We rent ocean-monitoring equipment to harbours, universities and survey firms. We need a solar-powered uncrewed surface vessel that carries instruments for months and survives careless customers.

1. Volume: 100 a year.
2. Six months at sea unattended, in sun and salt water.
3. Four hours of full sun a day must feed 20 W of instruments and links day and night, and a 2-knot cruise in calm water. The 20 W must last three days without sun.
4. For short spells it pushes with 60 N. If it steers with a rudder, that swings 30 degrees each way, side to side in 2 s, and survives a 15 N m knock.
5. It carries up to 5 kg of instruments in open sea water, fitted from outside. Our probe has a 40 mm body, an M16 x 1.5 stem 17 mm long, and reaches 126 mm below its shoulder.
6. It measures waves, looks ahead by camera, shows an all-round white light above everything else, and gives our 298 x 259 mm flat satellite terminal open sky.
7. Ready to travel: at most 2.7 m long, 0.9 m wide, 1.4 m high, and 100 kg drained without instruments. Draught at most 1.0 m.
8. It floats with the hull holed and rights itself after a capsize.
9. Electrical housings are IP68.
10. Handling loads: 450 N upward on a stern lifting point, 300 N forward on a bow towing point, 500 N sideways on its deepest housing, and 2 kPa of uplift on deck gear. Slings must not touch solar cells. On a ramp, no weight may rest on the propeller.
11. One gloved hand stops drive and electronics from outside, without tools, and they stay off in transport. Our 29.2 V, 4 A charger, with an M12 L-coded plug, still charges it then.
12. Our workshop changes the main electronics with hand tools, without removing the deck.

# The design

## What four hours of sun allow

The width limit sets the array. Six 125 mm cells at a pitch of 126 make 755 mm, and the panel around them 796. A seventh would bring cells and bus ribbons to 896 mm, which leaves 2 mm a side under the 900 limit. So I take six across and fourteen rows, as a fore panel of 48 cells (194 W) and an aft one of 36 (146 W).

Together, 340 W for four hours is 1,360 Wh. I allow a quarter for heat, salt and conversion, which leaves 1,020. The instruments take 20 x 24 = 480, and the boat's own computer, autopilot, position puck and lamp, at 8 W, up to 192. So the drive gets 348 Wh a day, or 14.5 W on average. Three dark days need 1,440 Wh for the instruments alone. Thirty-two lithium iron phosphate cells of 3.2 V and 20 Ah hold 2,048.

## A hull that is allowed to flood

Two slim hulls would carry the panels well, but a catamaran within 0.9 m is also stable upside down. I choose one hull with the battery low on a keel. A sealed hull would depend on every deck screw and port, and customers will hole it. Mine floods, and foam carries it: two moulded floors in the bilge, held down by stringers, and eight planks along the sides. I estimate their lift at about 1.6 times the loaded mass. Besides sealed bought units, four housings stay dry: the pod, the electronics box, the steering case and the wave sensor's core.

The battery pod is weaker ballast than it looks. At 160 mm diameter and 762 long it displaces 15.7 kg of water, while its cells (32 x 0.366 = 11.7 kg) and aluminium tube (4.7 kg) weigh 16.4. Only the caps, drive and rack make it properly heavy. I add no lead, and accept a tender boat.

The hull is rotationally moulded polyethylene, 4 mm thick. It dents where a glass laminate cracks, and 100 a year suits one mould. The process forms only the outer face, and the wall strays by 0.8 mm, so the main bolts avoid clamping it where they can. Keel, panel studs and bow eyes bear on sleeves or spacers. Deck screws use large washers: M5 at 1.5 N m pulls about 1,500 N, or 10 MPa under a 15 mm washer. They enter twenty tapped stainless plates under the gunwale. Deck, bulkheads and stringers are routed from the same plastic, so all but the deck can be hot-air welded in.

## 600 mm of lever under the boat

A 500 N side load on the pod acts 600 mm below the hull: 300 N m. Four M8 bolts on 160 x 50 mm hold the keel. Across 50 mm, two bolts carry 3.0 kN each, 82 MPa on 36.6 mm². The fin is a 6061 extrusion, 180 x 36 with 4 mm walls, welded into milled flanges. Its section modulus is roughly 12,000 mm³, so 500 N x 585 mm gives about 24 MPa beside the upper weld.

Inside, a bent 6 mm plate spans two bulkheads and is bolted to each at 160 mm centres. Each bolt sees 300 / (2 x 0.16) = 938 N. On a 21 mm sleeve in 8 mm plastic that is 5.6 MPa; a bare M8 would press with 15. Glass-epoxy washers and spacers part the stainless bolts from keel plate and upper flange, and four zinc anodes protect the aluminium.

## Turning a propeller without a shaft seal

Six months at 500 rpm, a likely cruise speed, is 130 million turns. On a 9.9 mm shaft a lip would rub over 4,000 km. Instead, magnet rings pass the torque through a fixed acetal cup: a 4 mm gap with a 2 mm wall in it. The pod then has only static seals. Its caps carry two O-rings each, 3.5 mm cord squeezed to 2.8.

Thrust of 60 N on a 150 mm pitch needs 60 x 0.15 / 2π = 1.43 N m, plus friction. A belt reduction would allow a smaller motor but adds a wearing part. I use a frameless motor of 1.25 N m, direct, with 1.8 at the controller's limit. So 60 N is available for short spells only. I estimate that the coupling slips at about 12 N m, so a jammed propeller stalls the motor first. The wet shaft runs in two plain bushes, and silicon carbide rings take the thrust at 60 / 267 mm² = 0.2 MPa.

## One rudder, and what a knock does to it

Two propellers could steer, but they double the drive, and weed on one leaves the boat circling. I keep one rudder, its blade 250 mm deep. Stalled at 2 knots it takes about 18 N, some 25 mm behind the stock: 0.5 N m. A 1.5 N m gear motor through 18 and 60 teeth gives 5.0, and I count on 4.5, at 40 degrees a second.

At the end stop, 15 N m on a 22 mm radius is 682 N. The 6 mm pin engages the acetal by 5 mm, so the stop sees 23 MPa. Away from the stop, the same knock puts 4.5 N m on the gear motor, three times its rating. The 11.9 mm stock yields at about 135 N on the blade's tip: 135 x 253 / 165 mm³ = 207 MPa.

## Deck, box and leads

At 2 kPa the fore panel lifts with 1.7 kN. Four bolts and six shoes, which slide under studs on the gunwale, hold it. The aft panel has two bolts, four shoes and two hooks.

The electronics box hangs base-up on rubber mounts, so all fifteen plugs face the hatch below the fore panel. The hatch is 216 x 500 mm and the box 206 x 348. Its base is milled and its hood sand-cast. One cable climbs inside the fin to the box. Leads from the stern are pressed into grooves in the foam, so flood water cannot swing them there.

A magnetic key in the transom opens a reed switch behind a solid wall, and a quarter turn locks it in. The solar trackers and the shore socket charge ahead of that switch. Instruments hang in a turned carrier that is screwed up from below. Propeller and rudder blade are printed in nylon, which needs no mould for their curves.

## Building and servicing

The keel plate spaces its two bulkheads while they are welded in; then come foam and stringers. The pod is closed and leak-tested before it joins the fin. Keel, steering and payload follow, then the dressed deck, the box through its hatch, and the panels. To change the box, the workshop removes the satellite terminal, which covers the port panel bolts beside it, then the fore panel, fifteen plugs and four screws.

## Check against the brief

Seven things asked for below aren't in the model that follows yet, and hold up its release: a slip clutch and a stronger stock for the steering, seats sized for lifting under the eyes, a ring round the propeller, a taller lamp post, a lanyard for the key, and a spreader bar.

- Size: met, at about 2.41 m with stern eyes and bow line, 0.796 m wide and 1.232 m to the lamp.
- Mass: I plan on 80 kg; a tally by piece comes nearer 90. Both are under 100. To be weighed.
- Draught: estimated at 865 mm loaded. To be tested afloat.
- Three days without sun: not shown. With the drive off, 28 W takes 2,016 of a full battery's 2,048 Wh, before losses and ageing. The computer must sleep between tasks, and the real draw be measured.
- Two knots on 14.5 W, and six months unattended: to be tested at sea.
- 60 N of thrust: 1.43 N m before friction against 1.8. To be tested.
- Rudder swing: met, 45 degrees each way, and 60 degrees in 1.5 s.
- 15 N m knock: the end stop holds, at 23 MPa on acetal that yields near 65, but away from it the gear motor takes three times its rating, so this is missed. A slip clutch at its pinion, set just above 1.5 N m, and a roomier case have to be worked out. At the blade's lower rear corner, 74 mm behind the stock's axis, the knock is 203 N, over the 135 that bend the stock, so it needs a stronger steel. The two screws in the printed blade aren't shown to hold either, and are to be tested.
- Payload and probe: the carrier bears 5 kg (12 N on each of four M5 screws), and at 130 mm deep it hides the probe with 4 mm to spare. It holds only about a litre, so most 5 kg loads will stand out below the hull.
- Waves, camera, light and terminal: fitted; the lamp stands highest. The terminal's cradle is 59 mm high, which brings its face level with the camera's top; in a cradle of 33 the camera would stand 26 mm above it, close beside. The two antenna pucks at its edge stand on 26 mm blocks, or it would hide more of their sky. At this height they all shade the panels more. The lamp has to top everything and stands 36 mm above the terminal's face, so its sky still isn't fully open. Will you accept the lamp there? In turn the terminal cuts off the lamp's light to port from about 3 degrees below level, and the camera's view to port from about 50 degrees off the bow. The collision regulations ask for light down to 7.5 degrees, so the lamp misses them. To clear the solar panels' far corners as well, its post must rise by about 80 mm, which brings the lamp to 1.31 m. Reception, wave accuracy and the lamp's light in a roll are to be tested.
- Floating holed and self-righting: I estimate a positive righting moment up to 175 degrees. To be tested. A 15 m/s beam wind may heel her about 29 degrees, the price of wide panels and no lead.
- IP68: to be tested on my four housings; missed on your satellite terminal, which is rated IP67. At IP67 the solar panels and the two antenna pucks would miss too, so they are bought to IP68. Will you accept IP67 for your terminal?
- Stern lift: loaded she weighs about 930 N on four eyes, so 450 N is nearly twice an even share. But one slack sling puts 465 N on its neighbour, and the eyes' seats aren't sized for that with the safety factor usual for lifting, so this is missed. How the U-bolts and their plates load the 4 mm transom, and the bow eyes their plate, has to be worked out. Proof lift to be done. The slings clear the cells if they hang upright from a spreader bar, so one must go out with each boat.
- Bow tow: 300 N on a 16 mm sleeve through 10 mm of plastic is 1.9 MPa, and its lever of 29.5 mm above the steel plate pulls the M8 with 1.1 kN, or 30 MPa. The plastic yields near 20 and soft 316 at 205: met.
- Side load: bolts (82 MPa of 205), fin (24 of about 80 beside a weld) and sleeves (5.6 of about 20) hold; the bent keel plate and the plastic welds are to be tested.
- Panel uplift: I estimate that the fore frame yields near 4.8 kPa. To be tested on both panels. The terminal's 154 N is 39 N on each of four M5 screws tightened to 1,500: met.
- Ramp: upright, the skeg stands 10 mm below the blade tips; its weld is to be tested. Tipped sideways by more than about 25 degrees, or run stern first onto a ramp steeper than about 13, the boat can rest on a blade, so this is missed unless a cradle holds it. A ring round the propeller must take the ground instead; its strength and drag are to be worked out.
- Stopping: missed until the key is sure to be at hand. It is out while she runs, and a lanyard must tie it to a stern eye. Pushed in, it cuts the drive and the main electronics, and with them the wave sensor. A small cell of its own would keep that sensor live in transport, so it has none, and falls silent whenever the box does.
- Charging and changing the electronics: met.
- Volume: every process used suits 100 a year.

design.py (build123d, millimetres) builds the pieces and their assembly, and ends with product, the parts list, where each made piece names the folder of its shop programs. Its other words: bodies: what moves as one, the first standing still; joins: how the copies of a body hold; joints: a tree, each at 0 in the pose drawn; holds_by: the pair that keeps a setting, or hand, or load; stops: copies that meet at the end of a range; couples: gears, screws, belts and cables; cables: drawn only; order: each copy with the way it comes from, and how far; show: about six seconds of the product at work; comes_out: pulls right out; yearly: how many are made in a year; spec: the ratings, loads, sizes and flows of such a product; drives: what moves each axis; tools: tool points with their payload; balances: it walks, flies, swims or balances. Part 1 of 5:

FILE: design.py
"""Solar-electric uncrewed surface vessel: x forward from the transom, y to port, z up from the heel of the skeg."""

import functools
import math
from collections import namedtuple

from build123d import *


# Hull and deck
DECK_Z, DECK_T, DECK_EDGE, DECK_OVERHANG = 1120, 6, 3, 4
RIM_Z = DECK_Z - DECK_T
DECK_X = (-3, 2360)
STEM_X, STEM_RAKE = 2352, 2.5
KEEL_Z = 720  # the flat of the bottom
HULL_WALL, HULL_EDGE, HULL_EDGE_INSIDE = 4, 10, 6.7  # only the outer face is moulded, and the wall strays by 0.8
STATIONS = {  # x: half-width at the rim, half-width at the bottom, height of the bottom, bilge radius
    -30: (284, 192, 806, 60), 280: (315, 204, 770, 79), 620: (336, 213, 735, 96), 900: (342, 217, 718, 104), 1150: (339, 212, 715, 106),
    1380: (326, 196, 716, 103), 1650: (291, 157, 722, 88), 1920: (230, 103, 734, 64), 2170: (146, 50, 750, 34), 2356: (46, 13, 765, 12)}
OPENING_X, GUNWALE = (58, 2120), 52  # the hull is open under the deck
NUT_PLATE_SIZE, NUT_PLATE_END, NUT_PLATE_PITCH = (64, 16, 8), 10, 26  # tapped plates under the gunwale take the screws of deck and panels
QUARTER_PLATE, TRANSOM_PLATE = (116, 273), (36, 140)  # these carry a deck screw only
SIDE_VENTS, VENT_Y = [(150, 420), (460, 780), (1400, 1620), (1660, 1800)], 140
CENTRE_VENTS = [(1261, 216, 500), (2030, 130, 110)]  # x, length, width; the box lifts out through the first
FLOOD_D, FLOOD_HOLES = 25, [(x, side * y) for x, y in [(235, 90), (1200, 128), (1322, 122)] for side in (1, -1)] + [(2165, 0)]
EYES, EYE_RING, EYE_WIRE, EYE_COLLAR = [(2330, -33), (2330, 33)], 36, 8, 20
EYE_SHANK, EYE_SLEEVE_D, EYE_SLEEVE_L, BOW_PLATE_T, BOW_SCREWS = 20, 16, 11, 8, [(2305, -20), (2305, 20)]  # the sleeves are longer than deck and thickest wall
STERN_EYE_Y, STERN_EYE_Z, STERN_EYE_SPAN, STERN_EYE_LEG, STERN_EYE_PLATE = 205, 1050, 40, 20, (70, 25, 3)  # U-bolts for slings
STERN_BACKING, STERN_BACKING_R = (140, 40, 3), 8  # the inner plate reaches down the transom, and bears on it when the boat hangs

# Inside the hull
LARGE_WASHERS = {4: (4.3, 12, 1), 5: (5.3, 15, 1.2), 6: (6.4, 18, 1.6)}  # ISO 7093, for heads and nuts on polyethylene: bore, outside, thickness
BULKHEAD_T, SHELF_T, INNER_Z = 8, 10, KEEL_Z + HULL_WALL
WALL_GAP, SEAT_GAP = 1, 0.1  # the foam floors and the bulkheads' sides clear the thickest wall, and the weld fills the gap; the rest is pushed against the wall that it finds
AFT_STATION, MID_STATION, FORE_STATION = 280, 1150, 1380
KEEL_X, KEEL_BAY = (MID_STATION + FORE_STATION - BULKHEAD_T) / 2, FORE_STATION - BULKHEAD_T - MID_STATION
WINDOW_W, WINDOW_Z, LIMBER_D, LIMBER_Y, LIMBER_H = 256, (820, 1076), 25, 130, 24
FOAM_TOP, FOAM_NOTCH = 815, (22, 300)
AFT_FOAM_X, FORE_FOAM_X = (AFT_STATION + BULKHEAD_T, MID_STATION - BULKHEAD_T), (FORE_STATION, 2100)
STRINGER_W, AFT_STRINGER_X, FORE_STRINGER_X = 25, (450, 1130), (1390, 1950)
SPINE_W, SPINE_TOP, AFT_SPINE_X, FORE_SPINE_X = 100, 910, (300, 915), (1415, 1800)  # the waterline is at 855, and at 865 with the payload
STERN_LEADS = {"steering": (6, 14), "key": (4, 0), "shore": (6, -14)}  # diameter, y on the aft spine
LEAD_GROOVE_DEPTH, LEAD_GRIP = 10, 0.7  # each is pressed into a groove that is this share of its diameter wide
PLANK_TOP, STRINGER_TOP = 1050, FOAM_TOP + BULKHEAD_T
PLANK_RUNS = {"Stern": (65, 275, 825, 100), "Aft": (295, 1135, STRINGER_TOP, 150), "Bay": (1156, 1366, 790, 75), "Fore": (*FORE_STRINGER_X, STRINGER_TOP, 100)}  # aft end, fore end, foot, thickness
KEEL_PLATE_T, KEEL_PLATE_W, KEEL_PLATE_H, GROMMET_D = 6, 210, 70, 40  # the riser's plug passes the grommet's hole
KEEL_SPACER_D, KEEL_SPACER_L, KEEL_PAD, KEEL_PAD_PORT = 21, 8, (190, 90, 6), 46  # the pad is squeezed to 4 between hull and keel plate
KEEL_PLATE_Z, BACKING_BAR, SIDE_HOLE_D = KEEL_Z + KEEL_SPACER_L, (22, 184, 8), 11.5  # the holes in the keel plate's sides take up the height at which the bulkheads stand
INSULATED_HOLE, INSULATOR, INSULATOR_NECK, WASHER = 10, (8.2, 18, 2), (9.6, 5.5), (8.4, 16, 1.6)  # for M8: bore, outside, thickness; the neck's outside and length
PLATE_BOLT_HOLES, KEEL_PLATE_BOLT_Z, BEND = [(-80, 0), (80, 0)], 45, 1.5  # inner radius of bends, in thicknesses
PAYLOAD_X, PAYLOAD_D, PAYLOAD_H, PAYLOAD_FLANGE, PAYLOAD_PCD = 1010, 110, 130, 160, 138
PAYLOAD_PORT_D, PAYLOAD_PORT_PCD, PAYLOAD_RING = 16.5, 72, (124, 152, 5)  # ring: bore, outside, thickness
KEY_Y, KEY_Z, KEY_PCD, KEY_MAGNET, KEY_THREAD, SHORE_Z = 120, 1000, 36, (12, 4), 9, 945
KEY_PIN, KEY_PIN_Z, BAYONET_D, BAYONET_W = (3, 20), 3, 21, 3.6
SOCKET_VENT_D, SOCKET_VENT_Z, SOCKET_THREAD, REED_L, REED_DEPTH = 3, -12, 17, 32, 16

# Solar panels
CELL, CELL_CORNER, CELL_PITCH_X, CELL_PITCH_Y, CELLS_ACROSS, CELL_T = 125, 10, 127, 126, 6, 0.4
RIBBON_W, RIBBON_GAP, RIBBON_TAB = 6, 1.5, 70
PANEL_W, LAMINATE_T, FRAME_T, FRAME_RIM, FRAME_RIB, RIB_Y = 796, 2.6, 8, 18, 14, 114
FRAME_END, EAR_SLOT = 50, 15  # the overhanging end's rim; the bow ears' slots let the hull grow in the sun
CROSS_RIB, FORE_STUDS_Y, AFT_STUDS_Y = 24, (301, 269, 215), (292, 308)  # each cross rib is held down on both gunwales
STUD_D, STUD_H, STUD_PLAY, SHOE_X, SHOE_W, SHOE_LIP, SHOE_SCREWS = 12, 6.5, 3, (-10, 20), 52, 5.5, [(0, -20), (0, 20)]
SPACER_D, SPACER_H, EAR_R, PANEL_WASHER = 28, 14, 17, (8.4, 24, 2)
FRAME_Z = DECK_Z + SPACER_H
STUD_L = HULL_WALL + DECK_T + STUD_H  # a stud's sleeve stands on its nut plate, and on the thickest wall still clears the shoe's lip
FORE_PANEL_X, FORE_PANEL_L, FORE_ROWS = 1640, 1060, 8
AFT_PANEL_X, AFT_PANEL_L, AFT_ROWS = 440, 820, 6
FORE_BOLTS = [(x, side * y) for x, y in [(1093, 318), (2185, RIB_Y)] for side in (1, -1)]
AFT_BOLTS = [(864, 318), (864, -318)]
EDGE_SCREWS = [(-398, 306), (-398, -306)]  # from the aft panel's middle; they keep a following sea from peeling its laminate
FORE_JUNCTION, AFT_JUNCTION = (1215, -215), (730, 200)
PADS = [(x, side * RIB_Y) for x in (440, 1500, 1860) for side in (1, -1)]
HOOK_X, HOOK_T, PANEL_SLIDE, HOOK_SCREWS = 92, 15, 24, (0, 28)

# Midship gear
CORE_AT, CORE_TURN = (972, -182), 33
CORE_FLATS, CORE_DIAGONAL, CORE_H, CORE_FLOOR, CORE_ROOM = 184, 202, 18, 11, 120
CORE_GROOVE, CORE_GLAND, CORE_BOARD_D, CORE_BOARD_PCD, CORE_PCD = (130.5, 3.4, 1.9), (-15, -30), 96, 84, 164  # groove: middle diameter, width, depth
DOME_H, DOME_SKIRT, DOME_SHOULDER, DOME_CROWN, DOME_PCD, DOME_POCKET, DOME_SEAT = 32, 8, (144, 26), 128, 154, 22, 10
DOME_D, DOME_DISH, DOME_FLUTES, DOME_FLUTE_W, DOME_FLUTE_Z = 206, (112, 1), 16, 12, 14
DOME_ROOM = (116, 27)
CAMERA_AT, CAMERA_SIZE, LENS_Z, LENS_D = (1067, -9), (44, 56, 76), 60, 24
LAMP_Y, LAMP_POST_D, LAMP_POST_H = -31, 20, 88
CAMERA_DUCT, CAMERA_SCREWS = (-9, 0), [(10, -15), (10, 17)]
CAMERA_DUCT_D, LAMP_DUCT_D, PUCK_PORT_D = 18, 11, 20  # each lead goes in with its plug on
PUCKS = {"position": ((880, -4), 52, 12, 26), "satellite": ((956, -6), 58, 20, 28)}  # place, width, corner radius, height
PUCK_EAR_Y, PUCK_BLOCK_W, PUCK_BLOCK_H = 35, 30, 26  # the blocks lift the pucks with the flat antenna
PUCK_Z = DECK_Z + PUCK_BLOCK_H
ANTENNA_AT, ANTENNA_SIZE, ANTENNA_TOP = (979, 169), (259, 298), 76  # its face is level with the camera housing's top
ANTENNA_FOOT, ANTENNA_FOOT_Z, ANTENNA_SCREWS_X, ANTENNA_SCREW_Z = (200, 150), 34, (-63, 37), 49
PLUG_D, CRADLE_T, CRADLE_H, CRADLE_SCREWS = 24, 3, 59, [(x, y) for x in (-80, 80) for y in (-50, 50)]
PEG_D, PEG_L, PEG_SLIDE = 8, 3.5, 12  # the antenna's inboard side hooks into the cradle

# Electronics box: it hangs with its base uppermost, so that the plugs face the hatch; z runs from the base into the box
BEARER_Z, BEARER_Y, BEARER_W, MOUNT_X, MOUNT_H, MOUNT_STUD = 940, 162, 40, 70, 20, 23
BASE_T, BASE_THREAD, BOX_SIZE = 10, 6.5, (206, 348)
BOX_Z = BEARER_Z + MOUNT_H
HOOD_ROOM, HOOD_WALL, HOOD_FLANGE, HOOD_FLANGE_T, HOOD_DRAFT, HOOD_SPOT_D, HOOD_SPOT_Z = (166, 260, 68), 5, (206, 300), 8, 2, 8, 6
HOOD_GROOVE = (175, 269, 20, 3.4, 1.9)  # middle line and its corner radius, width, depth
HOOD_SCREWS = [(x, y) for x in (-96, 96) for y in (-120, -40, 40, 120)] + [(x, y) for x in (-35, 35) for y in (-143, 143)]
MOUNTS = [(x, y) for x in (-MOUNT_X, MOUNT_X) for y in (-BEARER_Y, BEARER_Y)]
Connector = namedtuple("Connector", "name wall wall_pitch flange male thread pitch turns ring length")  # the socket's threads for wall and plug; the straight plug's ring and length
M8, M12, M23 = Connector("M8", 10, 0.75, 14, False, 8, 1, 6, 10, 30), Connector("M12", 16, 1.5, 20, False, 12, 1, 8.5, 15, 42), Connector("M23", 20, 1.5, 28, True, 23, 1, 8.5, 26, 56)  # IEC 61076-2
SMA, TNC = Connector("SMA", 10, 0.75, 14, True, 6.35, 0.7, 5, 9, 22), Connector("TNC", 16, 1.5, 20, True, 11.1, 0.9, 7, 15, 32)  # IEC 61169
SOCKET_FLANGE_T, SOCKET_TAIL, SHORE_BARREL, SHORE_BOOT = 4, 15, 8, 32
CODINGS = {  # no plug fits another lead's socket, but for the panels', whose trackers are alike
    "Riser": (M23, "2 poles of 30 A and 6 signal pins"), "Signal": (M12, "A, 5 pins, 60 V 4 A"), "Broadband": (M12, "B, 5 pins, 60 V 4 A"), "Data": (M12, "D, 4 pins, Ethernet"),
    "Charge": (M12, "L, 4 pins, 63 V 16 A"), "Power": (M12, "T, 4 pins, 63 V 12 A"), "Stop": (M8, "A, 3 pins"), "Lamp": (M8, "A, 4 pins"), "Compass": (M8, "A, 6 pins"),
    "Payload": (M8, "A, 8 pins"), "Camera": (M8, "B, 5 pins"), "Core": (M8, "D, 4 pins"), "Aerial": (TNC, "coaxial, 50 ohm"), "Cellular": (SMA, "coaxial, 50 ohm")}
SOCKET_ROWS = {  # x of the row: lead, coding, y; the coupling rings stand 18 or more apart
    -68: [("position", "Compass", -98), ("camera", "Camera", -66), ("key", "Stop", -36), ("riser", "Riser", 0), ("core", "Core", 36), ("lamp", "Lamp", 66), ("cellular", "Cellular", 98)],
    -36: [("aft panel", "Power", -116), ("data", "Data", -80), ("satellite", "Aerial", 80), ("fore panel", "Power", 116)],
    70: [("steering", "Signal", -51), ("antenna", "Broadband", -17), ("shore", "Charge", 17), ("payload", "Payload", 51)]}
SOCKETS = {lead: (x, y) for x, row in SOCKET_ROWS.items() for lead, _, y in row}
CONNECTORS = {lead: CODINGS[coding][0] for row in SOCKET_ROWS.values() for lead, coding, _ in row}
BOARD_T, POWER_BOARD, POWER_BOARD_X, POWER_BOARD_POST = 1.6, (100, 120), 9, 15
AFT_PORTS = {"key": -32, "battery": -6.6, "riser": 14, "core": 35, "lamp": 46.5}  # y of the sockets on the power board's edges
FORE_PORTS = {"steering": -42, "antenna": -24, "shore": 0, "payload": 24}
LOGIC_PORT_X, LOGIC_PORTS, PROBE_PORT_Y, CHARGE_PORT_X = -30, {"computer": 13, "autopilot": -48}, 54, 21
POWER_BOARD_HOLES = [(x, y) for x in (-45, 45) for y in (-55, 55)]
TRACKER_AT, TRACKER_SCREW_X = [(28, -99), (28, 99)], 45
TRAY_X, TRAY_SIZE, TRAY_T, TRAY_POST = 32, (94, 248), 2, 40
TRAY_POSTS = [(x, y) for x in (-38, 38) for y in (-66, 66)]
MODULES = {"autopilot": (-97, (82, 50, 16)), "computer": (-15, (85, 56, 18)), "cellular modem": (40, (60, 32, 12)), "satellite modem": (96, (60, 45, 15))}  # y on the tray, size
MODULE_SCREW_X = 22

# Keel
AXIS_Z, POD_D, POD_BORE, TUBE_L = 120, 160, 150, 750
SADDLE_H, SADDLE_L, SADDLE_X, ANODE_X = 18, 250, -23, -126
SADDLE_Z = AXIS_Z + POD_D / 2 + SADDLE_H
FLANGE_L, FLANGE_W, FLANGE_T, FLANGE_SOCKET = 204, 76, 15, 3
KEEL_BOLTS = [(x, y) for x in (-80, 80) for y in (-25, 25)]
FIN_CHORD, FIN_T, FIN_WALL, FIN_VENTS, FIN_VENT_D = 180, 36, 4, [(-5, 0), (-38, 0)], 6
FIN_CHAMBERS, RISER_X, RISER_D = [(17, 78), (-24, 13), (-62, -28)], 35, 28  # the riser's plug passes the fore chamber
FIN_DRAIN_W, FIN_DRAIN_DEPTH = 8, 3  # the chambers drain over the saddle, and take air under the hull
BAR_ANODE, BAR_ANODE_SCREWS, BAR_ANODE_THREAD, FLANGE_ANODE_AT, PLATE_ANODE_AT = (110, 14, 12), [(-40, 0), (40, 0)], 10, (-10, 30.5), (0, 70)
FIN_Z = SADDLE_Z + FLANGE_T - FLANGE_SOCKET
FIN_SPAN = KEEL_Z - FLANGE_T + FLANGE_SOCKET - FIN_Z

# Pod: z runs forward along its axis from the aft cap's outer face, y points up
PORT_Z = 412
POD_X = KEEL_X + RISER_X - PORT_Z
CAP_L, CAP_LIP, CAP_BORE, CAP_SCREW_Z, CAP_SCREWS, CAP_THREAD = 42, 6, 153, 14, 6, 11
CAP_RELIEF, CAP_RELIEF_Z = 155, 17.5  # wider than the O-rings, which pass the screw holes untouched
CAP_SPIGOT, CAP_COLLAR = CAP_BORE - 0.2, CAP_RELIEF - 0.2
CAP_GROOVES, CAP_GROOVE_W, CAP_GROOVE_D = (24, 32), 4.8, 147.4
PRY_NOTCH, PRY_Z, VALVE_D = (16, 3.4, 8), 4.8, 14  # length, width, depth
POD_L = TUBE_L + 2 * CAP_LIP
FAIRING_PCD, CARRIER_PCD, MOTOR_PCD, NOSE_L, TAIL_L, TAIL_END_D = 140, 106, 87, 150, 190, 40
FAIRING_SEAT, FAIRING_SCOOP_D, FAIRING_VENT_D, FAIRING_VENT_Z, FAIRING_WASHER = 49, 15, 8, 10, (5.3, 10, 1)
BATTERY_D, BATTERY_L, BATTERY_POST, BATTERY_RING = 40.3, 135, 2, 50
CELL_SEAT_D = BATTERY_D + 0.4
HOLDER_D, HOLDER_T, BUSBAR_W, BUSBAR_T, ROD_RING = 146, 8, 18, 0.5, 66
TAB_RING, TAB_W, PACK_PAD_ANGLE, PACK_PAD_T = 65, 9, 18, 2.2
LAYER_Z, BAY_PLATE_Z, BAY_PLATE_T, ROD_L, ROD_SPRING_L = (108, 244, 439, 575), 389, 10, 640, 5
PACK_TURN, CABLE_WAY_D = 180 / 7, 14  # the pack is turned so that an open cable way runs along the rails, under the penetrator
RAIL_SIZE, RAIL_WALL, RAIL_L, RAILS_Z = (12, 10), 1, 290, (95, 424)
SKEG_T, SKEG_ROOT, SKEG_HEEL = 12, (-20, -180), (-110, -180)
BMS_SCREWS, FUSE_AT = [(-38, 0), (38, 0)], (0, -45)
STATOR_Z, AFT_BEARING_Z, FORE_BEARING_Z, MAGNET_Z, MAGNET_L = 30, 11, 60, -40, 28
CONTROLLER_Z, CONTROLLER_SCREWS, MOTOR_LEAD, MOTOR_LEAD_D = 73, [(-27, 0), (27, 0)], (0, 28), 10
DRIVE_PLATE, DRIVE_PLATE_T, RELAY_AT, RELAY_SCREWS = (64, 112), 4, (0, -42), [(-20, 0), (20, 0)]
SIGNAL_BLOCK, SIGNAL_BLOCK_AT, SIGNAL_BLOCK_SCREWS = (44, 16, 14), (0, 44), [(-18, 0), (18, 0)]
THRUST_RING, THRUST_PLAY = (12, 22, 6), 0.3  # bore, outside, thickness
THRUST_SEAT_D, THRUST_SEAT, THRUST_CUP = 26, 5, (21.4, 26.4)  # a rubber cup, drawn at its free size, is stretched over each ring and squeezed in its seat
KEYWAY_Z, BELL_PIN_Z, DRIVE_PIN_Z, DRIVE_PIN_L, BUSH_Z = -22, -65, -200, 20, (-74, THRUST_SEAT + 1 - TAIL_L)
PROPELLER_Z = -TAIL_L - 2 * (THRUST_RING[2] - THRUST_SEAT) - THRUST_PLAY  # the hub would meet the carrier before the bell met the barrier cup
PROPELLER_HUB, PROPELLER_PITCH, PROPELLER_WASHER = 43, 150, (8.4, 21, 4)
SHOULDER_Z = PROPELLER_Z - PROPELLER_HUB - 0.4  # the nut clamps its washer on the shaft's shoulder, at 6 N m, and the hub stays free
BLADE_ROWS = [(12, 30, 9), (38, 50, 6.5), (64, 58, 5), (88, 48, 3.8), (103, 29, 3), (109.9, 8, 2.2)]  # radius, chord, thickness

# Steering: z runs up the stock from the shelf
RUDDER_X, SHELF_Z, SHELF_W, RUDDER_RANGE = 150, 915, 170, 45
MODULE, PINION_TEETH, WHEEL_TEETH, BACKLASH = 1, 18, 60, 0.08
GEAR_X = MODULE * (PINION_TEETH + WHEEL_TEETH) / 2
CASE_X, CASE_FOOT, CASE_FOOT_T, CASE_D, CASE_BORE, CASE_H, CASE_FLOOR, CASE_LEDGE = 13, 128, 10, 124, 104, 61, 23, 45
CASE_BOLTS = [(CASE_X + x, y) for x in (-52, 52) for y in (-52, 52)]
COVER_PCD, COVER_TOP, COVER_GLAND_X, TRUNK_PCD, TRUNK_L = 114, 145, -28, 46, 140
MOTOR_PLATE_T, MOTOR_PLATE_SCREWS, GEAR_MOTOR_PCD, RUDDER_BOARD_POSTS = 4, [(25, -38), (25, 38)], 28, [(0, -20), (0, 20)]
STOP_R, STOP_SLOT, STOP_DEPTH, STOP_PIN, STOP_PIN_HOLE = 22, 7, 6, 6, 5.98
WHEEL_Z, WHEEL_FACE, WHEEL_PIN_Z, PINION_Z, PINION_FACE, PINION_SCREW_Z = 25.5, 10, 40, 25, 11, 40
STOCK_D, STOCK_HEAD_D, STOCK_Z, SEAL_SLEEVE_Z = 11.9, 11.97, (-355, 56), 3
BLADE_SCREWS_Z, BLADE_SCREW_SEAT, BLADE_SCREW_L = (-305, -335), 22, 45  # near the stock's foot, where it is hardly bent
BLADE_Z, BLADE_SPAN, BLADE_CHORDS, BLADE_LEAD = -TRUNK_L - 4, 250, (120, 104), 32  # the root stays clear of the lower bush when trunk and blade are warm and soaked

# Turned outlines, as (diameter, z)
CAP_OUTSIDE = [(POD_D, 0), (POD_D, CAP_LIP), (CAP_COLLAR, CAP_LIP), (CAP_COLLAR, CAP_RELIEF_Z - 0.5), (CAP_SPIGOT, CAP_RELIEF_Z + 0.5), (CAP_SPIGOT, CAP_L - 2), (CAP_SPIGOT - 1.6, CAP_L)]
TUBE_END = [(CAP_RELIEF + 0.8, CAP_LIP), (CAP_RELIEF, CAP_LIP + 1), (CAP_RELIEF, CAP_RELIEF_Z), (CAP_BORE, CAP_RELIEF_Z + 3.7),  # a ramp of 15 degrees
            (CAP_BORE, CAP_L + 1), (POD_BORE, CAP_L + 5)]  # bored true for the O-rings
AFT_CAP_INSIDE = [(67.4, 0), (66, 1.5), (66, 8), (27, 8), (27, AFT_BEARING_Z), (32, AFT_BEARING_Z), (32, 19.5), (33, 20), (98, 20), (98, 22), (134, 22), (134, CAP_L)]
FORE_CAP_INSIDE = [(VALVE_D, 0), (VALVE_D, 16), (108, 16), (108, CAP_L)]
HOUSING_OUTSIDE = [(97, 20), (97.95, 20.5), (97.95, 26), (78, 26), (78, CONTROLLER_Z - 1), (76, CONTROLLER_Z)]
HOUSING_INSIDE = [(71, 20), (70.05, 21), (70.05, STATOR_Z + 18), (68, STATOR_Z + 18), (68, FORE_BEARING_Z), (29, FORE_BEARING_Z), (28, FORE_BEARING_Z + 0.5), (28, 68.7), (20, 68.7), (20, CONTROLLER_Z)]
MOTOR_SHAFT = [(11, -39.5), (11.98, -39), (11.98, 10), (14.4, 10), (15.005, 10.5), (15.005, 20), (19, 20), (19, 24), (44, 24), (44, STATOR_Z - 2), (39.97, STATOR_Z - 2), (39.97, 49.5), (39, 50),
               (16, 50), (16, FORE_BEARING_Z), (12.005, FORE_BEARING_Z), (12.005, 67.5), (11, 68)]  # bearing seats k5
HUB_OUTSIDE = [(41, MAGNET_Z), (41.95, MAGNET_Z + 0.5), (41.95, MAGNET_Z + MAGNET_L), (48, MAGNET_Z + MAGNET_L), (48, -8), (22, -8), (22, 9.5), (21, 10)]
HUB_INSIDE = [(12, MAGNET_Z), (12, 10)]
CUP_OUTSIDE = [(54, -50), (56, -49), (56, -8), (83, -8), (83.9, -7.5), (83.9, -5), (120, -5), (120, 0), (65.8, 0), (65.8, 7), (65, 7.5)]
CUP_INSIDE, CUP_GROOVE = [(0, -50), (0, -47), (52, -47), (52, 7.5)], (62, 2, 3.4)  # groove: root diameter, z, width
BELL_OUTSIDE = [(20, -72.7), (21, -72.2), (21, -57), (74, -57), (76, -56), (76, MAGNET_Z + MAGNET_L)]
BELL_INSIDE = [(10, -72.7), (10, -53), (62, -53), (62, MAGNET_Z), (70.05, MAGNET_Z), (70.05, -12.5), (71, MAGNET_Z + MAGNET_L)]
CARRIER_OUTSIDE = [(30, -TAIL_L), (32, 1 - TAIL_L), (32, -104), (94, -62), (94, -13), (120, -13), (120, -5)]
CARRIER_INSIDE = [(THRUST_SEAT_D, -TAIL_L), (THRUST_SEAT_D, THRUST_SEAT - TAIL_L), (19, THRUST_SEAT - TAIL_L), (19, BUSH_Z[1]), (12, BUSH_Z[1]),
                  (12, BUSH_Z[0]), (32, BUSH_Z[0]), (84, -60), (84, -5.5), (85, -5)]
PROPELLER_SHAFT = [(6.5, -252), (8, -251.2), (8, SHOULDER_Z), (9.9, SHOULDER_Z), (9.9, BELL_INSIDE[0][1]), (9.97, BELL_INSIDE[0][1]), (9.97, -55.5), (9, -55)]  # 0.1 of play in the wet bushes
PROPELLER_THREAD = (8, PROPELLER_SHAFT[0][1], SHOULDER_Z - PROPELLER_WASHER[2])  # size, from, to
PROPELLER_RELIEF = (6.2, PROPELLER_THREAD[2], 2.5)  # the washer centres on the land beyond it
TRUNK_OUTSIDE = [(29, -TRUNK_L), (32, 3 - TRUNK_L), (32, -8), (60, -8), (60, 0), (29.9, 0), (29.9, 2.5), (29, 3)]
TRUNK_INSIDE = [(14, -TRUNK_L), (14, 1.5), (21, 1.5), (21, 3)]
COVER_OUTSIDE = [(102.6, 50), (103.8, 51.5), (103.8, CASE_H), (CASE_D, CASE_H), (CASE_D, CASE_H + 6), (102, CASE_H + 6), (102, COVER_TOP - 3), (96, COVER_TOP)]
COVER_INSIDE, COVER_GROOVE = [(94, 50), (94, COVER_TOP - 8), (0, COVER_TOP - 8), (0, COVER_TOP)], (100, 54, 3.4)
WHEEL_OUTSIDE = [(MODULE * (WHEEL_TEETH + 2), WHEEL_Z), (MODULE * (WHEEL_TEETH + 2), WHEEL_Z + WHEEL_FACE), (24, WHEEL_Z + WHEEL_FACE), (24, 44), (23, 44.5)]
WHEEL_INSIDE = [(12, WHEEL_Z), (12, 44.5)]
PINION_OUTSIDE = [(MODULE * (PINION_TEETH + 2), PINION_Z), (MODULE * (PINION_TEETH + 2), PINION_Z + PINION_FACE), (15.2, PINION_Z + PINION_FACE), (15.2, 44)]
PINION_BORE, PINION_FLAT = 8.02, 3.02  # fits the gear motor's shaft, 8 with a flat of 1
STOCK = [(10, STOCK_Z[0]), (STOCK_D, STOCK_Z[0] + 3), (STOCK_D, SEAL_SLEEVE_Z), (STOCK_HEAD_D, SEAL_SLEEVE_Z), (STOCK_HEAD_D, STOCK_Z[1] - 0.5), (11, STOCK_Z[1])]  # 0.1 of play in the wet bushes
SEAL_SLEEVE_OUTSIDE, SEAL_SLEEVE_INSIDE = [(13.4, SEAL_SLEEVE_Z), (15, SEAL_SLEEVE_Z + 2.2), (15, WHEEL_Z)], [(12, SEAL_SLEEVE_Z), (12, WHEEL_Z)]
NOSE_INSIDE = [(124, 0), (124, 24), (116, 76), (92, 106), (42, 130), (FAIRING_VENT_D, 130), (FAIRING_VENT_D, NOSE_L)]
TAIL_INSIDE = [(124, 0), (124, 24), (116, 80), (96, 120), (56, 160), (32.8, 160), (32.8, TAIL_L)]
PAYLOAD_OUTSIDE = [(PAYLOAD_FLANGE - 6, -6), (PAYLOAD_FLANGE, 0), (PAYLOAD_D, 0), (PAYLOAD_D, PAYLOAD_H - 2), (PAYLOAD_D - 4, PAYLOAD_H)]
PAYLOAD_INSIDE = [(PAYLOAD_D - 8, -6), (PAYLOAD_D - 8, PAYLOAD_H - 6), (PAYLOAD_PORT_D, PAYLOAD_H - 6), (PAYLOAD_PORT_D, PAYLOAD_H)]
DOME_OUTSIDE = [(DOME_D, 0), (DOME_D, DOME_SKIRT), DOME_SHOULDER, (DOME_CROWN, DOME_SHOULDER[1]), (DOME_CROWN, DOME_H - 2), (DOME_CROWN - 4, DOME_H)]
SPACER_OUTSIDE, SPACER_INSIDE = [(SPACER_D, 0), (SPACER_D, SPACER_H - 0.5), (SPACER_D - 1, SPACER_H)], [(8.5, 0), (8.5, SPACER_H)]
SOCKET_OUTSIDE = [(22, -39), (24, -38), (24, 0), (48, 0), (48, 7), (46, 8)]
SOCKET_INSIDE = [(0, -39), (0, -15), (14, -15), (14, -0.8), (15.4, 1.2), (15.4, 7), (16.4, 8)]  # the key's O-ring passes the bayonet freely, and enters the bore on a ramp
KEY_OUTSIDE, KEY_GROOVE, KEY_EYE_Z, KEY_EYE_D = [(12.6, -10.5), (13.8, -9), (13.8, 8), (26, 8), (26, 19), (24, 20)], (10.8, -4, 2.7), 14, 5

UP, DOWN = (Align.CENTER, Align.CENTER, Align.MIN), (Align.CENTER, Align.CENTER, Align.MAX)
PITCH = {3: 0.5, 4: 0.7, 5: 0.8, 6: 1, 8: 1.25, 10: 1.5}
CLEAR = {3: 3.4, 4: 4.5, 5: 5.5, 6: 6.6, 8: 9, 10: 11}
FLIP = Rot(180, 0, 0)


def polar(radius, degrees):
    return radius * math.cos(math.radians(degrees)), radius * math.sin(math.radians(degrees))


def ring(pcd, count, start=0, centre=(0, 0)):
    """Places evenly spaced on a pitch circle."""
    return [(centre[0] + x, centre[1] + y) for x, y in (polar(pcd / 2, start + 360 * k / count) for k in range(count))]


def on(z, places):
    return [Pos(x, y, z) for x, y in places]


def under(z, places):
    return [Pos(x, y, z) * FLIP for x, y in places]


def radial(diameter, z, count, start=0):
    """Places on a cylinder, their z pointing outward."""
    return [Rot(0, 0, start + 360 * k / count) * Pos(diameter / 2, 0, z) * Rot(0, 90, 0) for k in range(count)]


def half_section(outside, inside=None):
    """The sketch of a turned piece from its outlines."""
    inside = inside or [(0, outside[0][1]), (0, outside[-1][1])]
    while len(inside) > 2 and inside[0][0] == inside[1][0] == 0:
        outside, inside = [inside[0], *outside], inside[1:]
    while len(inside) > 2 and inside[-1][0] == inside[-2][0] == 0:
        outside, inside = [*outside, inside[-1]], inside[:-1]
    with BuildSketch(Plane.XZ) as sketch:
        Polygon(*[(d / 2, z) for d, z in outside + inside[::-1]], align=None)
    return sketch.sketch


def groove(root, z, width):
    return half_section([(root + 10, z), (root + 10, z + width)], [(root, z), (root, z + width)])


@functools.cache
def tapped(d, depth):
    """A blind tapped hole below z = 0, with the core drilled two and a half pitches further."""
    with BuildPart() as hole:
        Cylinder(d / 2, depth, align=DOWN)
        Cylinder(round(d - PITCH[d] + 0.01, 1) / 2, depth + 2.5 * PITCH[d], align=DOWN)
    return hole.part


@functools.cache
def countersunk(d, depth):
    """A clearance hole below z = 0 for an ISO 10642 screw."""
    with BuildPart() as hole:
        Cylinder(CLEAR[d] / 2, depth, align=DOWN)
        with Locations((0, 0, 0.5)):
            Cone(0, 1.12 * d + 0.5, 1.12 * d + 0.5, align=DOWN)
    return hole.part


def foil(chord, thickness, lead, plane=Plane.XY):
    """An elliptic nose at x = lead, thickest at 30 % of the chord, and arcs to a trailing edge 2 thick."""
    crest, tail = lead - 0.3 * chord, lead - chord
    with BuildSketch(plane) as sketch:
        with BuildLine():
            EllipticalCenterArc((crest, 0), lead - crest, thickness / 2, start_angle=-90, arc_size=180)
            for side in (1, -1):
                TangentArc((crest, side * thickness / 2), (tail, side), tangent=(-1, 0))
            Line((tail, -1), (tail, 1))
        make_face()
    return sketch.sketch


# ---------------------------------------------------------------- hull

def hull_section(x, inset=0, plane=None):
    """The hull's cross-section at a station, inset from its outer skin."""
    xs = list(STATIONS)
    before, after = xs[max(xs.index(x) - 1, 0)], xs[min(xs.index(x) + 1, len(xs) - 1)]
    rim, chine, bottom, bilge = STATIONS[x]
    flare = (rim - chine) / (RIM_Z - bottom)
    taper = (sum(STATIONS[after][:2]) - sum(STATIONS[before][:2])) / 2 / (after - before)
    side = inset * math.sqrt(1 + flare ** 2 + taper ** 2)
    low, high = chine - side + flare * inset, rim - side + flare * 20
    with BuildSketch(plane or Plane.YZ.offset(x)) as sketch:
        Polygon((-low, bottom + inset), (low, bottom + inset), (high, RIM_Z + 20), (-high, RIM_Z + 20), align=None)
        fillet(sketch.vertices().group_by(Axis.Y)[0], bilge - inset)
    return sketch.sketch


@functools.cache
def hull_form(inset=0, edge=HULL_EDGE):
    with BuildPart() as form:
        loft([hull_section(x, inset) for x in STATIONS])
        split(bisect_by=Plane.XY.offset(KEEL_Z + inset), keep=Keep.TOP)
        split(bisect_by=Plane.XY.offset(RIM_Z - inset), keep=Keep.BOTTOM)
        split(bisect_by=Plane.YZ.offset(inset), keep=Keep.TOP)
        split(bisect_by=Plane((STEM_X, 0, RIM_Z), z_dir=(-1, 0, math.tan(math.radians(STEM_RAKE)))).offset(inset), keep=Keep.TOP)
        flats = form.faces().filter_by(GeomType.PLANE)
        fillet({e for f in (flats.sort_by(Axis.X)[0], flats.sort_by(Axis.X)[-1], flats.sort_by(Axis.Z)[-1]) for e in f.edges()}, edge)
    return form.part


def deck_plan(margin, x_range, corner, y_from=-400):
    """The outline of the hull's rim, widened by margin, between two x."""
    line = [(x, row[0] + margin) for x, row in STATIONS.items() if row[0] + margin > 0]
    if margin > 0:
        line[-1] = (DECK_X[1], line[-1][1])
    with BuildSketch() as sketch:
        with BuildLine():
            Spline(*line)
            Spline(*[(x, -y) for x, y in line])
            for x, y in (line[0], line[-1]):
                Line((x, y), (x, -y))
        make_face()
        with Locations((x_range[0], y_from)):
            Rectangle(x_range[1] - x_range[0], 800, align=(Align.MIN, Align.MIN), mode=Mode.INTERSECT)
        fillet(sketch.vertices().group_by(Axis.X)[0], corner[0])
        fillet(sketch.vertices().group_by(Axis.X)[-1], corner[1])
    return sketch.sketch


def hull_opening():
    return deck_plan(-GUNWALE, OPENING_X, (30, 30))


def cross_ribs(length, count, outer):
    """The x of a panel frame's cross ribs; outer is 1 if its fore end overhangs its fixings, -1 if its aft end does."""
    bay = (length - FRAME_RIM - FRAME_END + CROSS_RIB) / (count + 1)
    return [outer * (FRAME_RIM - FRAME_END) / 2 + (k - (count - 1) / 2) * bay for k in range(count)]


FORE_RIBS, AFT_RIBS = cross_ribs(FORE_PANEL_L, len(FORE_STUDS_Y), 1), cross_ribs(AFT_PANEL_L, len(AFT_STUDS_Y), -1)
FORE_STUDS = [(FORE_PANEL_X + x, side * y) for x, y in zip(FORE_RIBS, FORE_STUDS_Y) for side in (1, -1)]
AFT_STUDS = [(AFT_PANEL_X + x, side * y) for x, y in zip(AFT_RIBS, AFT_STUDS_Y) for side in (1, -1)]
STUDS = FORE_STUDS + AFT_STUDS


def along_gunwale(x, y, way):
    """The place of a nut plate whose deck screw lies forward (1) or aft (-1) of its middle."""
    aft, fore = max(station for station in STATIONS if station < x), min(station for station in STATIONS if station > x)
    slope = (STATIONS[fore][0] - STATIONS[aft][0]) / (fore - aft) * math.copysign(1, y)
    return Pos(x, y) * Rot(0, 0, round(math.degrees(math.atan2(way * slope, way))))


NUT_PLATES = [*[along_gunwale(x, y, -1) for x, y in FORE_STUDS + AFT_BOLTS + FORE_BOLTS[2:]], *[along_gunwale(x, y, 1) for x, y in AFT_STUDS + FORE_BOLTS[:2]],
              *[along_gunwale(QUARTER_PLATE[0], side * QUARTER_PLATE[1], -1) for side in (1, -1)], *[Pos(TRANSOM_PLATE[0], side * TRANSOM_PLATE[1]) * Rot(0, 0, -90 * side) for side in (1, -1)]]
NUT_PLATE_HOLES = {8: (0, 0), 5: (NUT_PLATE_PITCH, 0), 4: (-NUT_PLATE_PITCH, 0)}  # for the panel, the deck, and the screw that keeps the plate on the hull
DECK_SCREWS, NUT_PLATE_SCREWS = ([tuple((plate * Pos(*NUT_PLATE_HOLES[size])).position)[:2] for plate in NUT_PLATES] for size in (5, 4))
KEEL_HOLES = [(KEEL_X + x, y) for x, y in KEEL_BOLTS]
PAYLOAD_SCREWS, PAYLOAD_RING_SCREWS = ring(PAYLOAD_PCD, 4, 45, (PAYLOAD_X, 0)), ring(PAYLOAD_PCD, 2, 0, (PAYLOAD_X, 0))
RIM_HOLES = {CLEAR[5]: DECK_SCREWS, CLEAR[8]: FORE_BOLTS + AFT_BOLTS, STUD_D + 1: STUDS, EYE_SLEEVE_D + 0.2: EYES}
HULL_COUNTERSINKS = on(RIM_Z, BOW_SCREWS + NUT_PLATE_SCREWS) + under(KEEL_Z, PAYLOAD_RING_SCREWS)
HULL_PORTS = [((RUDDER_X, 0), 38), ((PAYLOAD_X, 0), PAYLOAD_D + 2), ((KEEL_X + RISER_X, 0), GROMMET_D), *[(p, KEEL_SPACER_D + 0.5) for p in KEEL_HOLES], *[(p, FLOOD_D) for p in FLOOD_HOLES]]
TRANSOM_HOLES = [((KEY_Y, KEY_Z), 24.5), *[(p, CLEAR[4]) for p in ring(KEY_PCD, 2, 0, (KEY_Y, KEY_Z))], ((KEY_Y, SHORE_Z), M12.wall + 0.2),
                 *[(p, 8.2) for side in (1, -1) for p in ring(STERN_EYE_SPAN, 2, 90, (side * STERN_EYE_Y, STERN_EYE_Z))]]


def make_hull():
    with BuildPart() as hull:
        add(hull_form())
        add(hull_form(HULL_WALL, HULL_EDGE_INSIDE), mode=Mode.SUBTRACT)
        extrude(Pos(0, 0, RIM_Z + 1) * hull_opening(), amount=HULL_WALL + 2, dir=(0, 0, -1), mode=Mode.SUBTRACT)
        for d, places in RIM_HOLES.items():
            with Locations(*on(RIM_Z, places)):
                Cylinder(d / 2, HULL_WALL + 1, align=DOWN, mode=Mode.SUBTRACT)
        with Locations(*under(KEEL_Z, PAYLOAD_SCREWS)):
            Cylinder(CLEAR[5] / 2, HULL_WALL + 1, align=DOWN, mode=Mode.SUBTRACT)
        with Locations(*HULL_COUNTERSINKS):
            add(countersunk(4, HULL_WALL + 1), mode=Mode.SUBTRACT)
        with BuildSketch(Plane.XY.offset(KEEL_Z - 1)):
            for place, d in HULL_PORTS:
                with Locations(place):
                    Circle(d / 2)
        extrude(amount=90, mode=Mode.SUBTRACT)
        with BuildSketch(Plane.YZ.offset(-1)):
            for place, d in TRANSOM_HOLES:
                with Locations(place):
                    Circle(d / 2)
        extrude(amount=HULL_WALL + 2, mode=Mode.SUBTRACT)
    return hull.part


def shifted(origin, places, turn=0):
    return [tuple(Vector(*origin) + Vector(x, y).rotate(Axis.Z, turn))[:2] for x, y in places]


PUCK_SCREWS = [p for at, *_ in PUCKS.values() for p in shifted(at, [(0, -PUCK_EAR_Y), (0, PUCK_EAR_Y)])]
CORE_SCREWS = shifted(CORE_AT, ring(CORE_PCD, 4, 45), CORE_TURN)
CORE_GLAND_AT = shifted(CORE_AT, [CORE_GLAND], CORE_TURN)[0]
DECK_HOLES = {**RIM_HOLES, CLEAR[4]: PUCK_SCREWS, CLEAR[5]: DECK_SCREWS + CORE_SCREWS + shifted(CAMERA_AT, CAMERA_SCREWS) + shifted(ANTENNA_AT, CRADLE_SCREWS)}
DECK_PORTS = [(CORE_GLAND_AT, 24), (ANTENNA_AT, PLUG_D), *zip(shifted(CAMERA_AT, [CAMERA_DUCT, (0, LAMP_Y)]), (CAMERA_DUCT_D, LAMP_DUCT_D + 1)), *[(at, PUCK_PORT_D) for at, *_ in PUCKS.values()]]


def make_deck():
    with BuildPart() as deck:
        extrude(deck_plan(DECK_OVERHANG, DECK_X, (12, 22)), amount=DECK_T, dir=(0, 0, 1))
        fillet(deck.edges().group_by(Axis.Z)[-1], DECK_EDGE)
        for x_range in SIDE_VENTS:  # water and air pass freely under the panels
            vent = deck_plan(-GUNWALE - 8, x_range, (20, 20), VENT_Y)
            extrude([*vent.faces(), *vent.mirror(Plane.XZ).faces()], amount=DECK_T, dir=(0, 0, 1), mode=Mode.SUBTRACT)
        with BuildSketch():
            for x, length, width in CENTRE_VENTS:
                with Locations((x, 0)):
                    RectangleRounded(length, width, 20)
            with Locations(*[(HOOK_X - PANEL_SLIDE / 2, side * RIB_Y) for side in (1, -1)]):
                RectangleRounded(PANEL_SLIDE + 26, HOOK_T + 2, 4.5)
            for place, d in DECK_PORTS + [(p, d) for d, places in DECK_HOLES.items() for p in places]:
                with Locations(place):
                    Circle(d / 2)
        extrude(amount=DECK_T, mode=Mode.SUBTRACT)
    return deck.part


BAR_SCREW_AT = (0, KEEL_PLATE_Z + KEEL_PLATE_BOLT_Z)


def bulkhead(station):
    """Drawn lying flat: x is the boat's y, y the height over the floor; the top faces the keel bay."""
    half = STATIONS[station][0] - GUNWALE - 3
    bottom = max(STATIONS[station][2], KEEL_Z) + HULL_WALL + SEAT_GAP
    drop = max(STATIONS[station][2] + HULL_WALL + WALL_GAP - bottom, 0)  # it stands on the hull's bottom
    windows = [(WINDOW_Z[0], SHELF_Z - 30), (SHELF_Z + 25, WINDOW_Z[1])] if station == AFT_STATION else [WINDOW_Z]
    with BuildPart() as plate:
        with BuildSketch():
            add(Pos(0, -drop) * hull_section(station, HULL_WALL + WALL_GAP, Plane.XY))
            with Locations((0, bottom)):
                Rectangle(2 * half, RIM_Z - bottom, align=(Align.CENTER, Align.MIN), mode=Mode.INTERSECT)
            for low, high in windows:
                with Locations((0, (low + high) / 2)):
                    RectangleRounded(WINDOW_W, high - low, 10, mode=Mode.SUBTRACT)
            for side in (1, -1):
                with Locations((side * (half - 62), 1025)):
                    Circle(42, mode=Mode.SUBTRACT)
                with Locations((side * LIMBER_Y, bottom + LIMBER_H)):  # drains the foam floor
                    Circle(LIMBER_D / 2, mode=Mode.SUBTRACT)
        extrude(amount=BULKHEAD_T)
        if station != AFT_STATION:
            with Locations(*shifted(BAR_SCREW_AT, PLATE_BOLT_HOLES)):
                Hole(KEEL_SPACER_D / 2 + 0.1)
            with Locations((*BAR_SCREW_AT, BULKHEAD_T)):
                add(countersunk(4, BULKHEAD_T), mode=Mode.SUBTRACT)
    return plate.part


def make_aft_bulkhead():
    return bulkhead(AFT_STATION)


def make_mid_bulkhead():
    return bulkhead(MID_STATION)


def make_fore_bulkhead():
    return bulkhead(FORE_STATION)


def hull_room(plane):
    """What a welded plate may fill of a cut through the hull, laid flat."""
    return plane.to_local_coords(hull_form(HULL_WALL + SEAT_GAP, HULL_EDGE_INSIDE).intersect(Face.make_rect(6000, 6000, plane)).face())


def stringer(x_range):
    """Welded along the side over the foam, whose lift it passes to the hull."""
    waterplane = hull_room(Plane.XY.offset(FOAM_TOP))
    with BuildPart() as strip:
        with BuildSketch():
            with Locations((x_range[0], 0)):
                Rectangle(x_range[1] - x_range[0], PANEL_W / 2, align=Align.MIN)
            add(waterplane, mode=Mode.INTERSECT)
            add(Pos(0, -STRINGER_W) * waterplane, mode=Mode.SUBTRACT)
        extrude(amount=BULKHEAD_T, dir=(0, 0, 1))
    return strip.part


def make_aft_stringer():
    return stringer(AFT_STRINGER_X)


def make_fore_stringer():
    return stringer(FORE_STRINGER_X)


def make_bow_floor():
    """Ends the fore foam; drawn lying flat like the bulkheads."""
    station = Plane.YZ.offset(FORE_FOAM_X[1] + BULKHEAD_T)
    with BuildPart() as plate:
        with BuildSketch():
            add(hull_room(station))
            Rectangle(PANEL_W, FOAM_TOP, align=(Align.CENTER, Align.MIN), mode=Mode.INTERSECT)
        extrude(amount=BULKHEAD_T, dir=(0, 0, 1))
    return plate.part


def make_steering_shelf():
    with BuildPart() as shelf:
        with BuildSketch():
            with Locations((HULL_WALL + SEAT_GAP - RUDDER_X, 0)):
                Rectangle(AFT_STATION - HULL_WALL - SEAT_GAP, SHELF_W, align=(Align.MIN, Align.CENTER))
            Circle(31, mode=Mode.SUBTRACT)
            with Locations(*CASE_BOLTS):
                Circle(CLEAR[5] / 2, mode=Mode.SUBTRACT)
        extrude(amount=-SHELF_T)
    return shelf.part


def make_box_bearer():
    with BuildPart() as bearer:
        Box(KEEL_BAY, BEARER_W, SHELF_T, align=DOWN)
        with Locations((-MOUNT_X, 0), (MOUNT_X, 0)):
            Hole(CLEAR[6] / 2)
    return bearer.part

def foam_floor(x_range, spine_x):
    """Closed-cell polyethylene bead foam, whose fused skin takes no water. It fills the bilge, and its spine rises between the planks, well over the waterline."""
    lean = (FOAM_TOP - KEEL_Z) * math.tan(math.radians(1.5))
    with BuildPart() as floor:
        add(hull_form(HULL_WALL + WALL_GAP, HULL_EDGE_INSIDE))
        with BuildSketch(Plane.XZ):
            Polygon((x_range[0] + lean, KEEL_Z), (x_range[1] - lean, KEEL_Z), (x_range[1], FOAM_TOP), (x_range[0], FOAM_TOP), align=None)
        extrude(amount=400, both=True, mode=Mode.INTERSECT)
        with BuildSketch(Plane.XY.offset(KEEL_Z)):  # room for the backing bar, and the way to the limber holes
            with Locations((x_range[1] if x_range[1] < KEEL_X else x_range[0], 0)):
                RectangleRounded(2 * FOAM_NOTCH[0], FOAM_NOTCH[1], 8)
        extrude(amount=FOAM_TOP - KEEL_Z, taper=2, mode=Mode.SUBTRACT)
        with BuildSketch(Plane.XY.offset(FOAM_TOP)):
            with Locations((spine_x[0], 0)):
                RectangleRounded(spine_x[1] - spine_x[0], SPINE_W, 15, align=(Align.MIN, Align.CENTER))
        extrude(amount=SPINE_TOP - FOAM_TOP, taper=2)
        fillet(floor.edges().group_by(Axis.Z)[-1], 6)
    return floor.part


def make_aft_foam():
    with BuildPart() as foam:
        add(foam_floor(AFT_FOAM_X, AFT_SPINE_X))
        with Locations((PAYLOAD_X, 0, KEEL_Z)):
            Cone(PAYLOAD_FLANGE / 2 + 2, PAYLOAD_FLANGE / 2 - 2, FOAM_TOP - KEEL_Z, align=UP, mode=Mode.SUBTRACT)
        with BuildSketch(Plane.YZ.offset(AFT_SPINE_X[0])) as grooves:
            for d, y in STERN_LEADS.values():
                with Locations((y, SPINE_TOP - LEAD_GROOVE_DEPTH)):
                    Trapezoid(LEAD_GRIP * d, LEAD_GROOVE_DEPTH, 91, align=(Align.CENTER, Align.MIN))
            fillet(grooves.vertices().group_by(Axis.Y)[0], 1)
        extrude(amount=AFT_SPINE_X[1] - AFT_SPINE_X[0], mode=Mode.SUBTRACT)
    return foam.part


def make_fore_foam():
    return foam_floor(FORE_FOAM_X, FORE_SPINE_X)


def make_plank(run, side):
    """Flexible foam, bent in along the side: it carries the waterline, and holds up the low side when the boat heels."""
    room, (aft, fore, foot, thickness) = hull_form(HULL_WALL + SEAT_GAP, HULL_EDGE_INSIDE), PLANK_RUNS[run]
    with BuildPart() as plank:
        with Locations((aft, side * PANEL_W / 4, foot)):
            Box(fore - aft, PANEL_W / 2, PLANK_TOP - foot, align=(Align.MIN, Align.CENTER, Align.MIN))
        add(room, mode=Mode.INTERSECT)
        add(Pos(0, -side * thickness) * room, mode=Mode.SUBTRACT)
    return plank.part


def make_bow_plate():
    with BuildPart() as plate:
        with BuildSketch() as sketch:
            Polygon((-34, -58), (9, -40), (9, 40), (-34, 58), align=None)
            fillet(sketch.vertices(), 5)
        extrude(amount=BOW_PLATE_T)
        for size, places in ((8, EYES), (4, BOW_SCREWS)):
            with Locations(*shifted((-EYES[0][0], 0), places)):
                Hole(size / 2)
    return plate.part


def make_nut_plate():
    length, width, thickness = NUT_PLATE_SIZE
    side = [(-length / 2, NUT_PLATE_END / 2), (0, width / 2), (length / 2, NUT_PLATE_END / 2)]
    with BuildPart() as plate:
        with BuildSketch() as sketch:
            Polygon(*[(x, -y) for x, y in side], *side[::-1], align=None)
            fillet(sketch.vertices().filter_by(lambda v: abs(v.X) > 1), 4)
        extrude(amount=thickness)
        for size, place in NUT_PLATE_HOLES.items():
            with Locations(place):
                Hole(size / 2)
    return plate.part


PAYLOAD_RING_HOLES = {5: shifted((-PAYLOAD_X, 0), PAYLOAD_SCREWS), 4: shifted((-PAYLOAD_X, 0), PAYLOAD_RING_SCREWS)}


def make_payload_ring():
    bore, outside, thickness = PAYLOAD_RING
    with BuildPart() as plate:
        Cylinder(outside / 2, thickness, align=UP)
        Hole(bore / 2)
        for size, places in PAYLOAD_RING_HOLES.items():
            with Locations(*places):
                Hole(size / 2)
    return plate.part


BACKING_BAR_HOLES = {8: shifted((0, 0), PLATE_BOLT_HOLES, 90), 4: [(0, 0)]}


def make_backing_bar():
    """Stays on the foam's side of a bulkhead, so that the keel plate's bolts are worked from the bay alone."""
    with BuildPart() as bar:
        with BuildSketch():
            RectangleRounded(*BACKING_BAR[:2], 4)
        extrude(amount=BACKING_BAR[2])
        for size, places in BACKING_BAR_HOLES.items():
            with Locations(*places):
                Hole(size / 2)
    return bar.part


def make_keel_pad():
    """Closed-cell sponge: it presses a thin or a thick wall on the keel flange, while the bolts bear on their spacers."""
    with BuildPart() as pad:
        with BuildSketch():
            RectangleRounded(*KEEL_PAD[:2], 5)
            with Locations((RISER_X, 0)):
                Circle(KEEL_PAD_PORT / 2, mode=Mode.SUBTRACT)
            with Locations(*KEEL_BOLTS):
                Circle(KEEL_SPACER_D / 2 + 0.25, mode=Mode.SUBTRACT)
        extrude(amount=KEEL_PAD[2])
    return pad.part


def channel(width, height, thickness, plane):
    """The section of a U bent from sheet."""
    with BuildSketch(plane) as sketch:
        RectangleRounded(width, 3 * height, (BEND + 1) * thickness, align=(Align.CENTER, Align.MIN))
        with Locations((0, thickness)):
            RectangleRounded(width - 2 * thickness, 3 * height, BEND * thickness, align=(Align.CENTER, Align.MIN), mode=Mode.SUBTRACT)
        Rectangle(width, height, align=(Align.CENTER, Align.MIN), mode=Mode.INTERSECT)
    return sketch.sketch


KEEL_PLATE_SIDE_HOLES = [(0, 0), *PLATE_BOLT_HOLES]  # the middle one clears the backing bar's screw


def make_keel_plate():
    with BuildPart() as plate:
        extrude(channel(KEEL_BAY, KEEL_PLATE_H, KEEL_PLATE_T, Plane.XZ), amount=KEEL_PLATE_W / 2, both=True)
        for d, places in ((INSULATED_HOLE, KEEL_BOLTS), (GROMMET_D, [(RISER_X, 0)]), (4, shifted(PLATE_ANODE_AT, BAR_ANODE_SCREWS))):
            with Locations(*places):
                Hole(d / 2)
        with Locations(*[Pos(0, y, KEEL_PLATE_BOLT_Z) * Rot(0, 90, 0) for y, _ in KEEL_PLATE_SIDE_HOLES]):
            Hole(SIDE_HOLE_D / 2)
    return plate.part


def make_payload_carrier():
    with BuildPart() as carrier:
        revolve(half_section(PAYLOAD_OUTSIDE, PAYLOAD_INSIDE), axis=Axis.Z)
        with Locations(*ring(PAYLOAD_PCD, 4, 45)):
            Hole(CLEAR[5] / 2)
        with Locations(*ring(PAYLOAD_PORT_PCD, 6)):  # vents, and seats for further sensors
            Hole(PAYLOAD_PORT_D / 2)
    return carrier.part


def bayonet_slots():
    """The key's pin enters lying, and is turned upright in the groove behind the lip."""
    with BuildSketch(Plane.XY.offset(KEY_PIN_Z)) as sketch:
        SlotOverall(BAYONET_D + 1, KEY_PIN[0] + 1)
    return sketch.sketch


def make_key_socket():
    with BuildPart() as socket:
        revolve(half_section(SOCKET_OUTSIDE, SOCKET_INSIDE), axis=Axis.Z)
        with Locations((0, 0, KEY_PIN_Z)):
            Cylinder(BAYONET_D / 2, BAYONET_W, mode=Mode.SUBTRACT)
        extrude(bayonet_slots(), amount=SOCKET_OUTSIDE[-1][1], mode=Mode.SUBTRACT)
        with Locations(*ring(KEY_PCD, 2)):
            Hole(CLEAR[4] / 2)
        with Locations(*under(SOCKET_OUTSIDE[0][1], [(0, 0)])):
            add(tapped(8, SOCKET_THREAD), mode=Mode.SUBTRACT)
        with Locations(*radial(0, SOCKET_VENT_Z, 1, 90)):
            Hole(SOCKET_VENT_D / 2)  # lets out the air or water that the key pushes ahead
    return socket.part


def make_key():
    with BuildPart() as key:
        revolve(half_section(KEY_OUTSIDE), axis=Axis.Z)
        revolve(groove(*KEY_GROOVE), axis=Axis.Z, mode=Mode.SUBTRACT)
        with Locations(*under(KEY_OUTSIDE[0][1], [(0, 0)])):
            add(tapped(3, KEY_THREAD), mode=Mode.SUBTRACT)
        with Locations(*radial(0, KEY_PIN_Z, 1)):
            Hole(KEY_PIN[0] / 2)
        with Locations(*radial(0, KEY_EYE_Z, 1)):
            Hole(KEY_EYE_D / 2)  # lanyard
    return key.part


# ---------------------------------------------------------------- panels

def panel_frame(length, ribs, ears, outer, screws):
    bay, bays = ribs[1] - ribs[0], len(ribs) + 1
    strips = [(-PANEL_W / 2 + FRAME_RIM, -RIB_Y - FRAME_RIB / 2), (-RIB_Y + FRAME_RIB / 2, RIB_Y - FRAME_RIB / 2), (RIB_Y + FRAME_RIB / 2, PANEL_W / 2 - FRAME_RIM)]
    with BuildPart() as frame:
        with BuildSketch():
            RectangleRounded(length, PANEL_W, 6)
            for x, y in ears:
                SlotCenterPoint((x - math.copysign(EAR_R / 2, x), y), (x, y), 2 * EAR_R)
            for low, high in strips:
                with Locations(((ribs[0] + ribs[-1]) / 2, (low + high) / 2)):
                    with GridLocations(bay, 0, bays, 1):
                        RectangleRounded(bay - CROSS_RIB, high - low, 15, mode=Mode.SUBTRACT)
            for x, y in ears:
                with Locations((x, y)):
                    if x * outer > 0:
                        SlotOverall(EAR_SLOT, CLEAR[8], mode=Mode.SUBTRACT)
                    else:
                        Circle(CLEAR[8] / 2, mode=Mode.SUBTRACT)
        extrude(amount=FRAME_T)
        with Locations(*on(FRAME_T, screws)):
            add(countersunk(4, FRAME_T), mode=Mode.SUBTRACT)
    return frame.part


HOOK_HOLES = [(HOOK_X + x - AFT_PANEL_X, side * RIB_Y) for side in (1, -1) for x in HOOK_SCREWS]
FORE_SHOE_HOLES = [p for at in shifted((-FORE_PANEL_X, 0), FORE_STUDS) for p in shifted(at, SHOE_SCREWS)]
AFT_SHOE_HOLES = [p for at in shifted((-AFT_PANEL_X, 0), AFT_STUDS) for p in shifted(at, SHOE_SCREWS)]


def make_fore_frame():
    return panel_frame(FORE_PANEL_L, FORE_RIBS, shifted((-FORE_PANEL_X, 0), FORE_BOLTS), 1, FORE_SHOE_HOLES)


def make_aft_frame():
    with BuildPart() as frame:
        add(panel_frame(AFT_PANEL_L, AFT_RIBS, shifted((-AFT_PANEL_X, 0), AFT_BOLTS), -1, HOOK_HOLES + AFT_SHOE_HOLES))
        with Locations(*EDGE_SCREWS):
            Hole(2)
    return frame.part
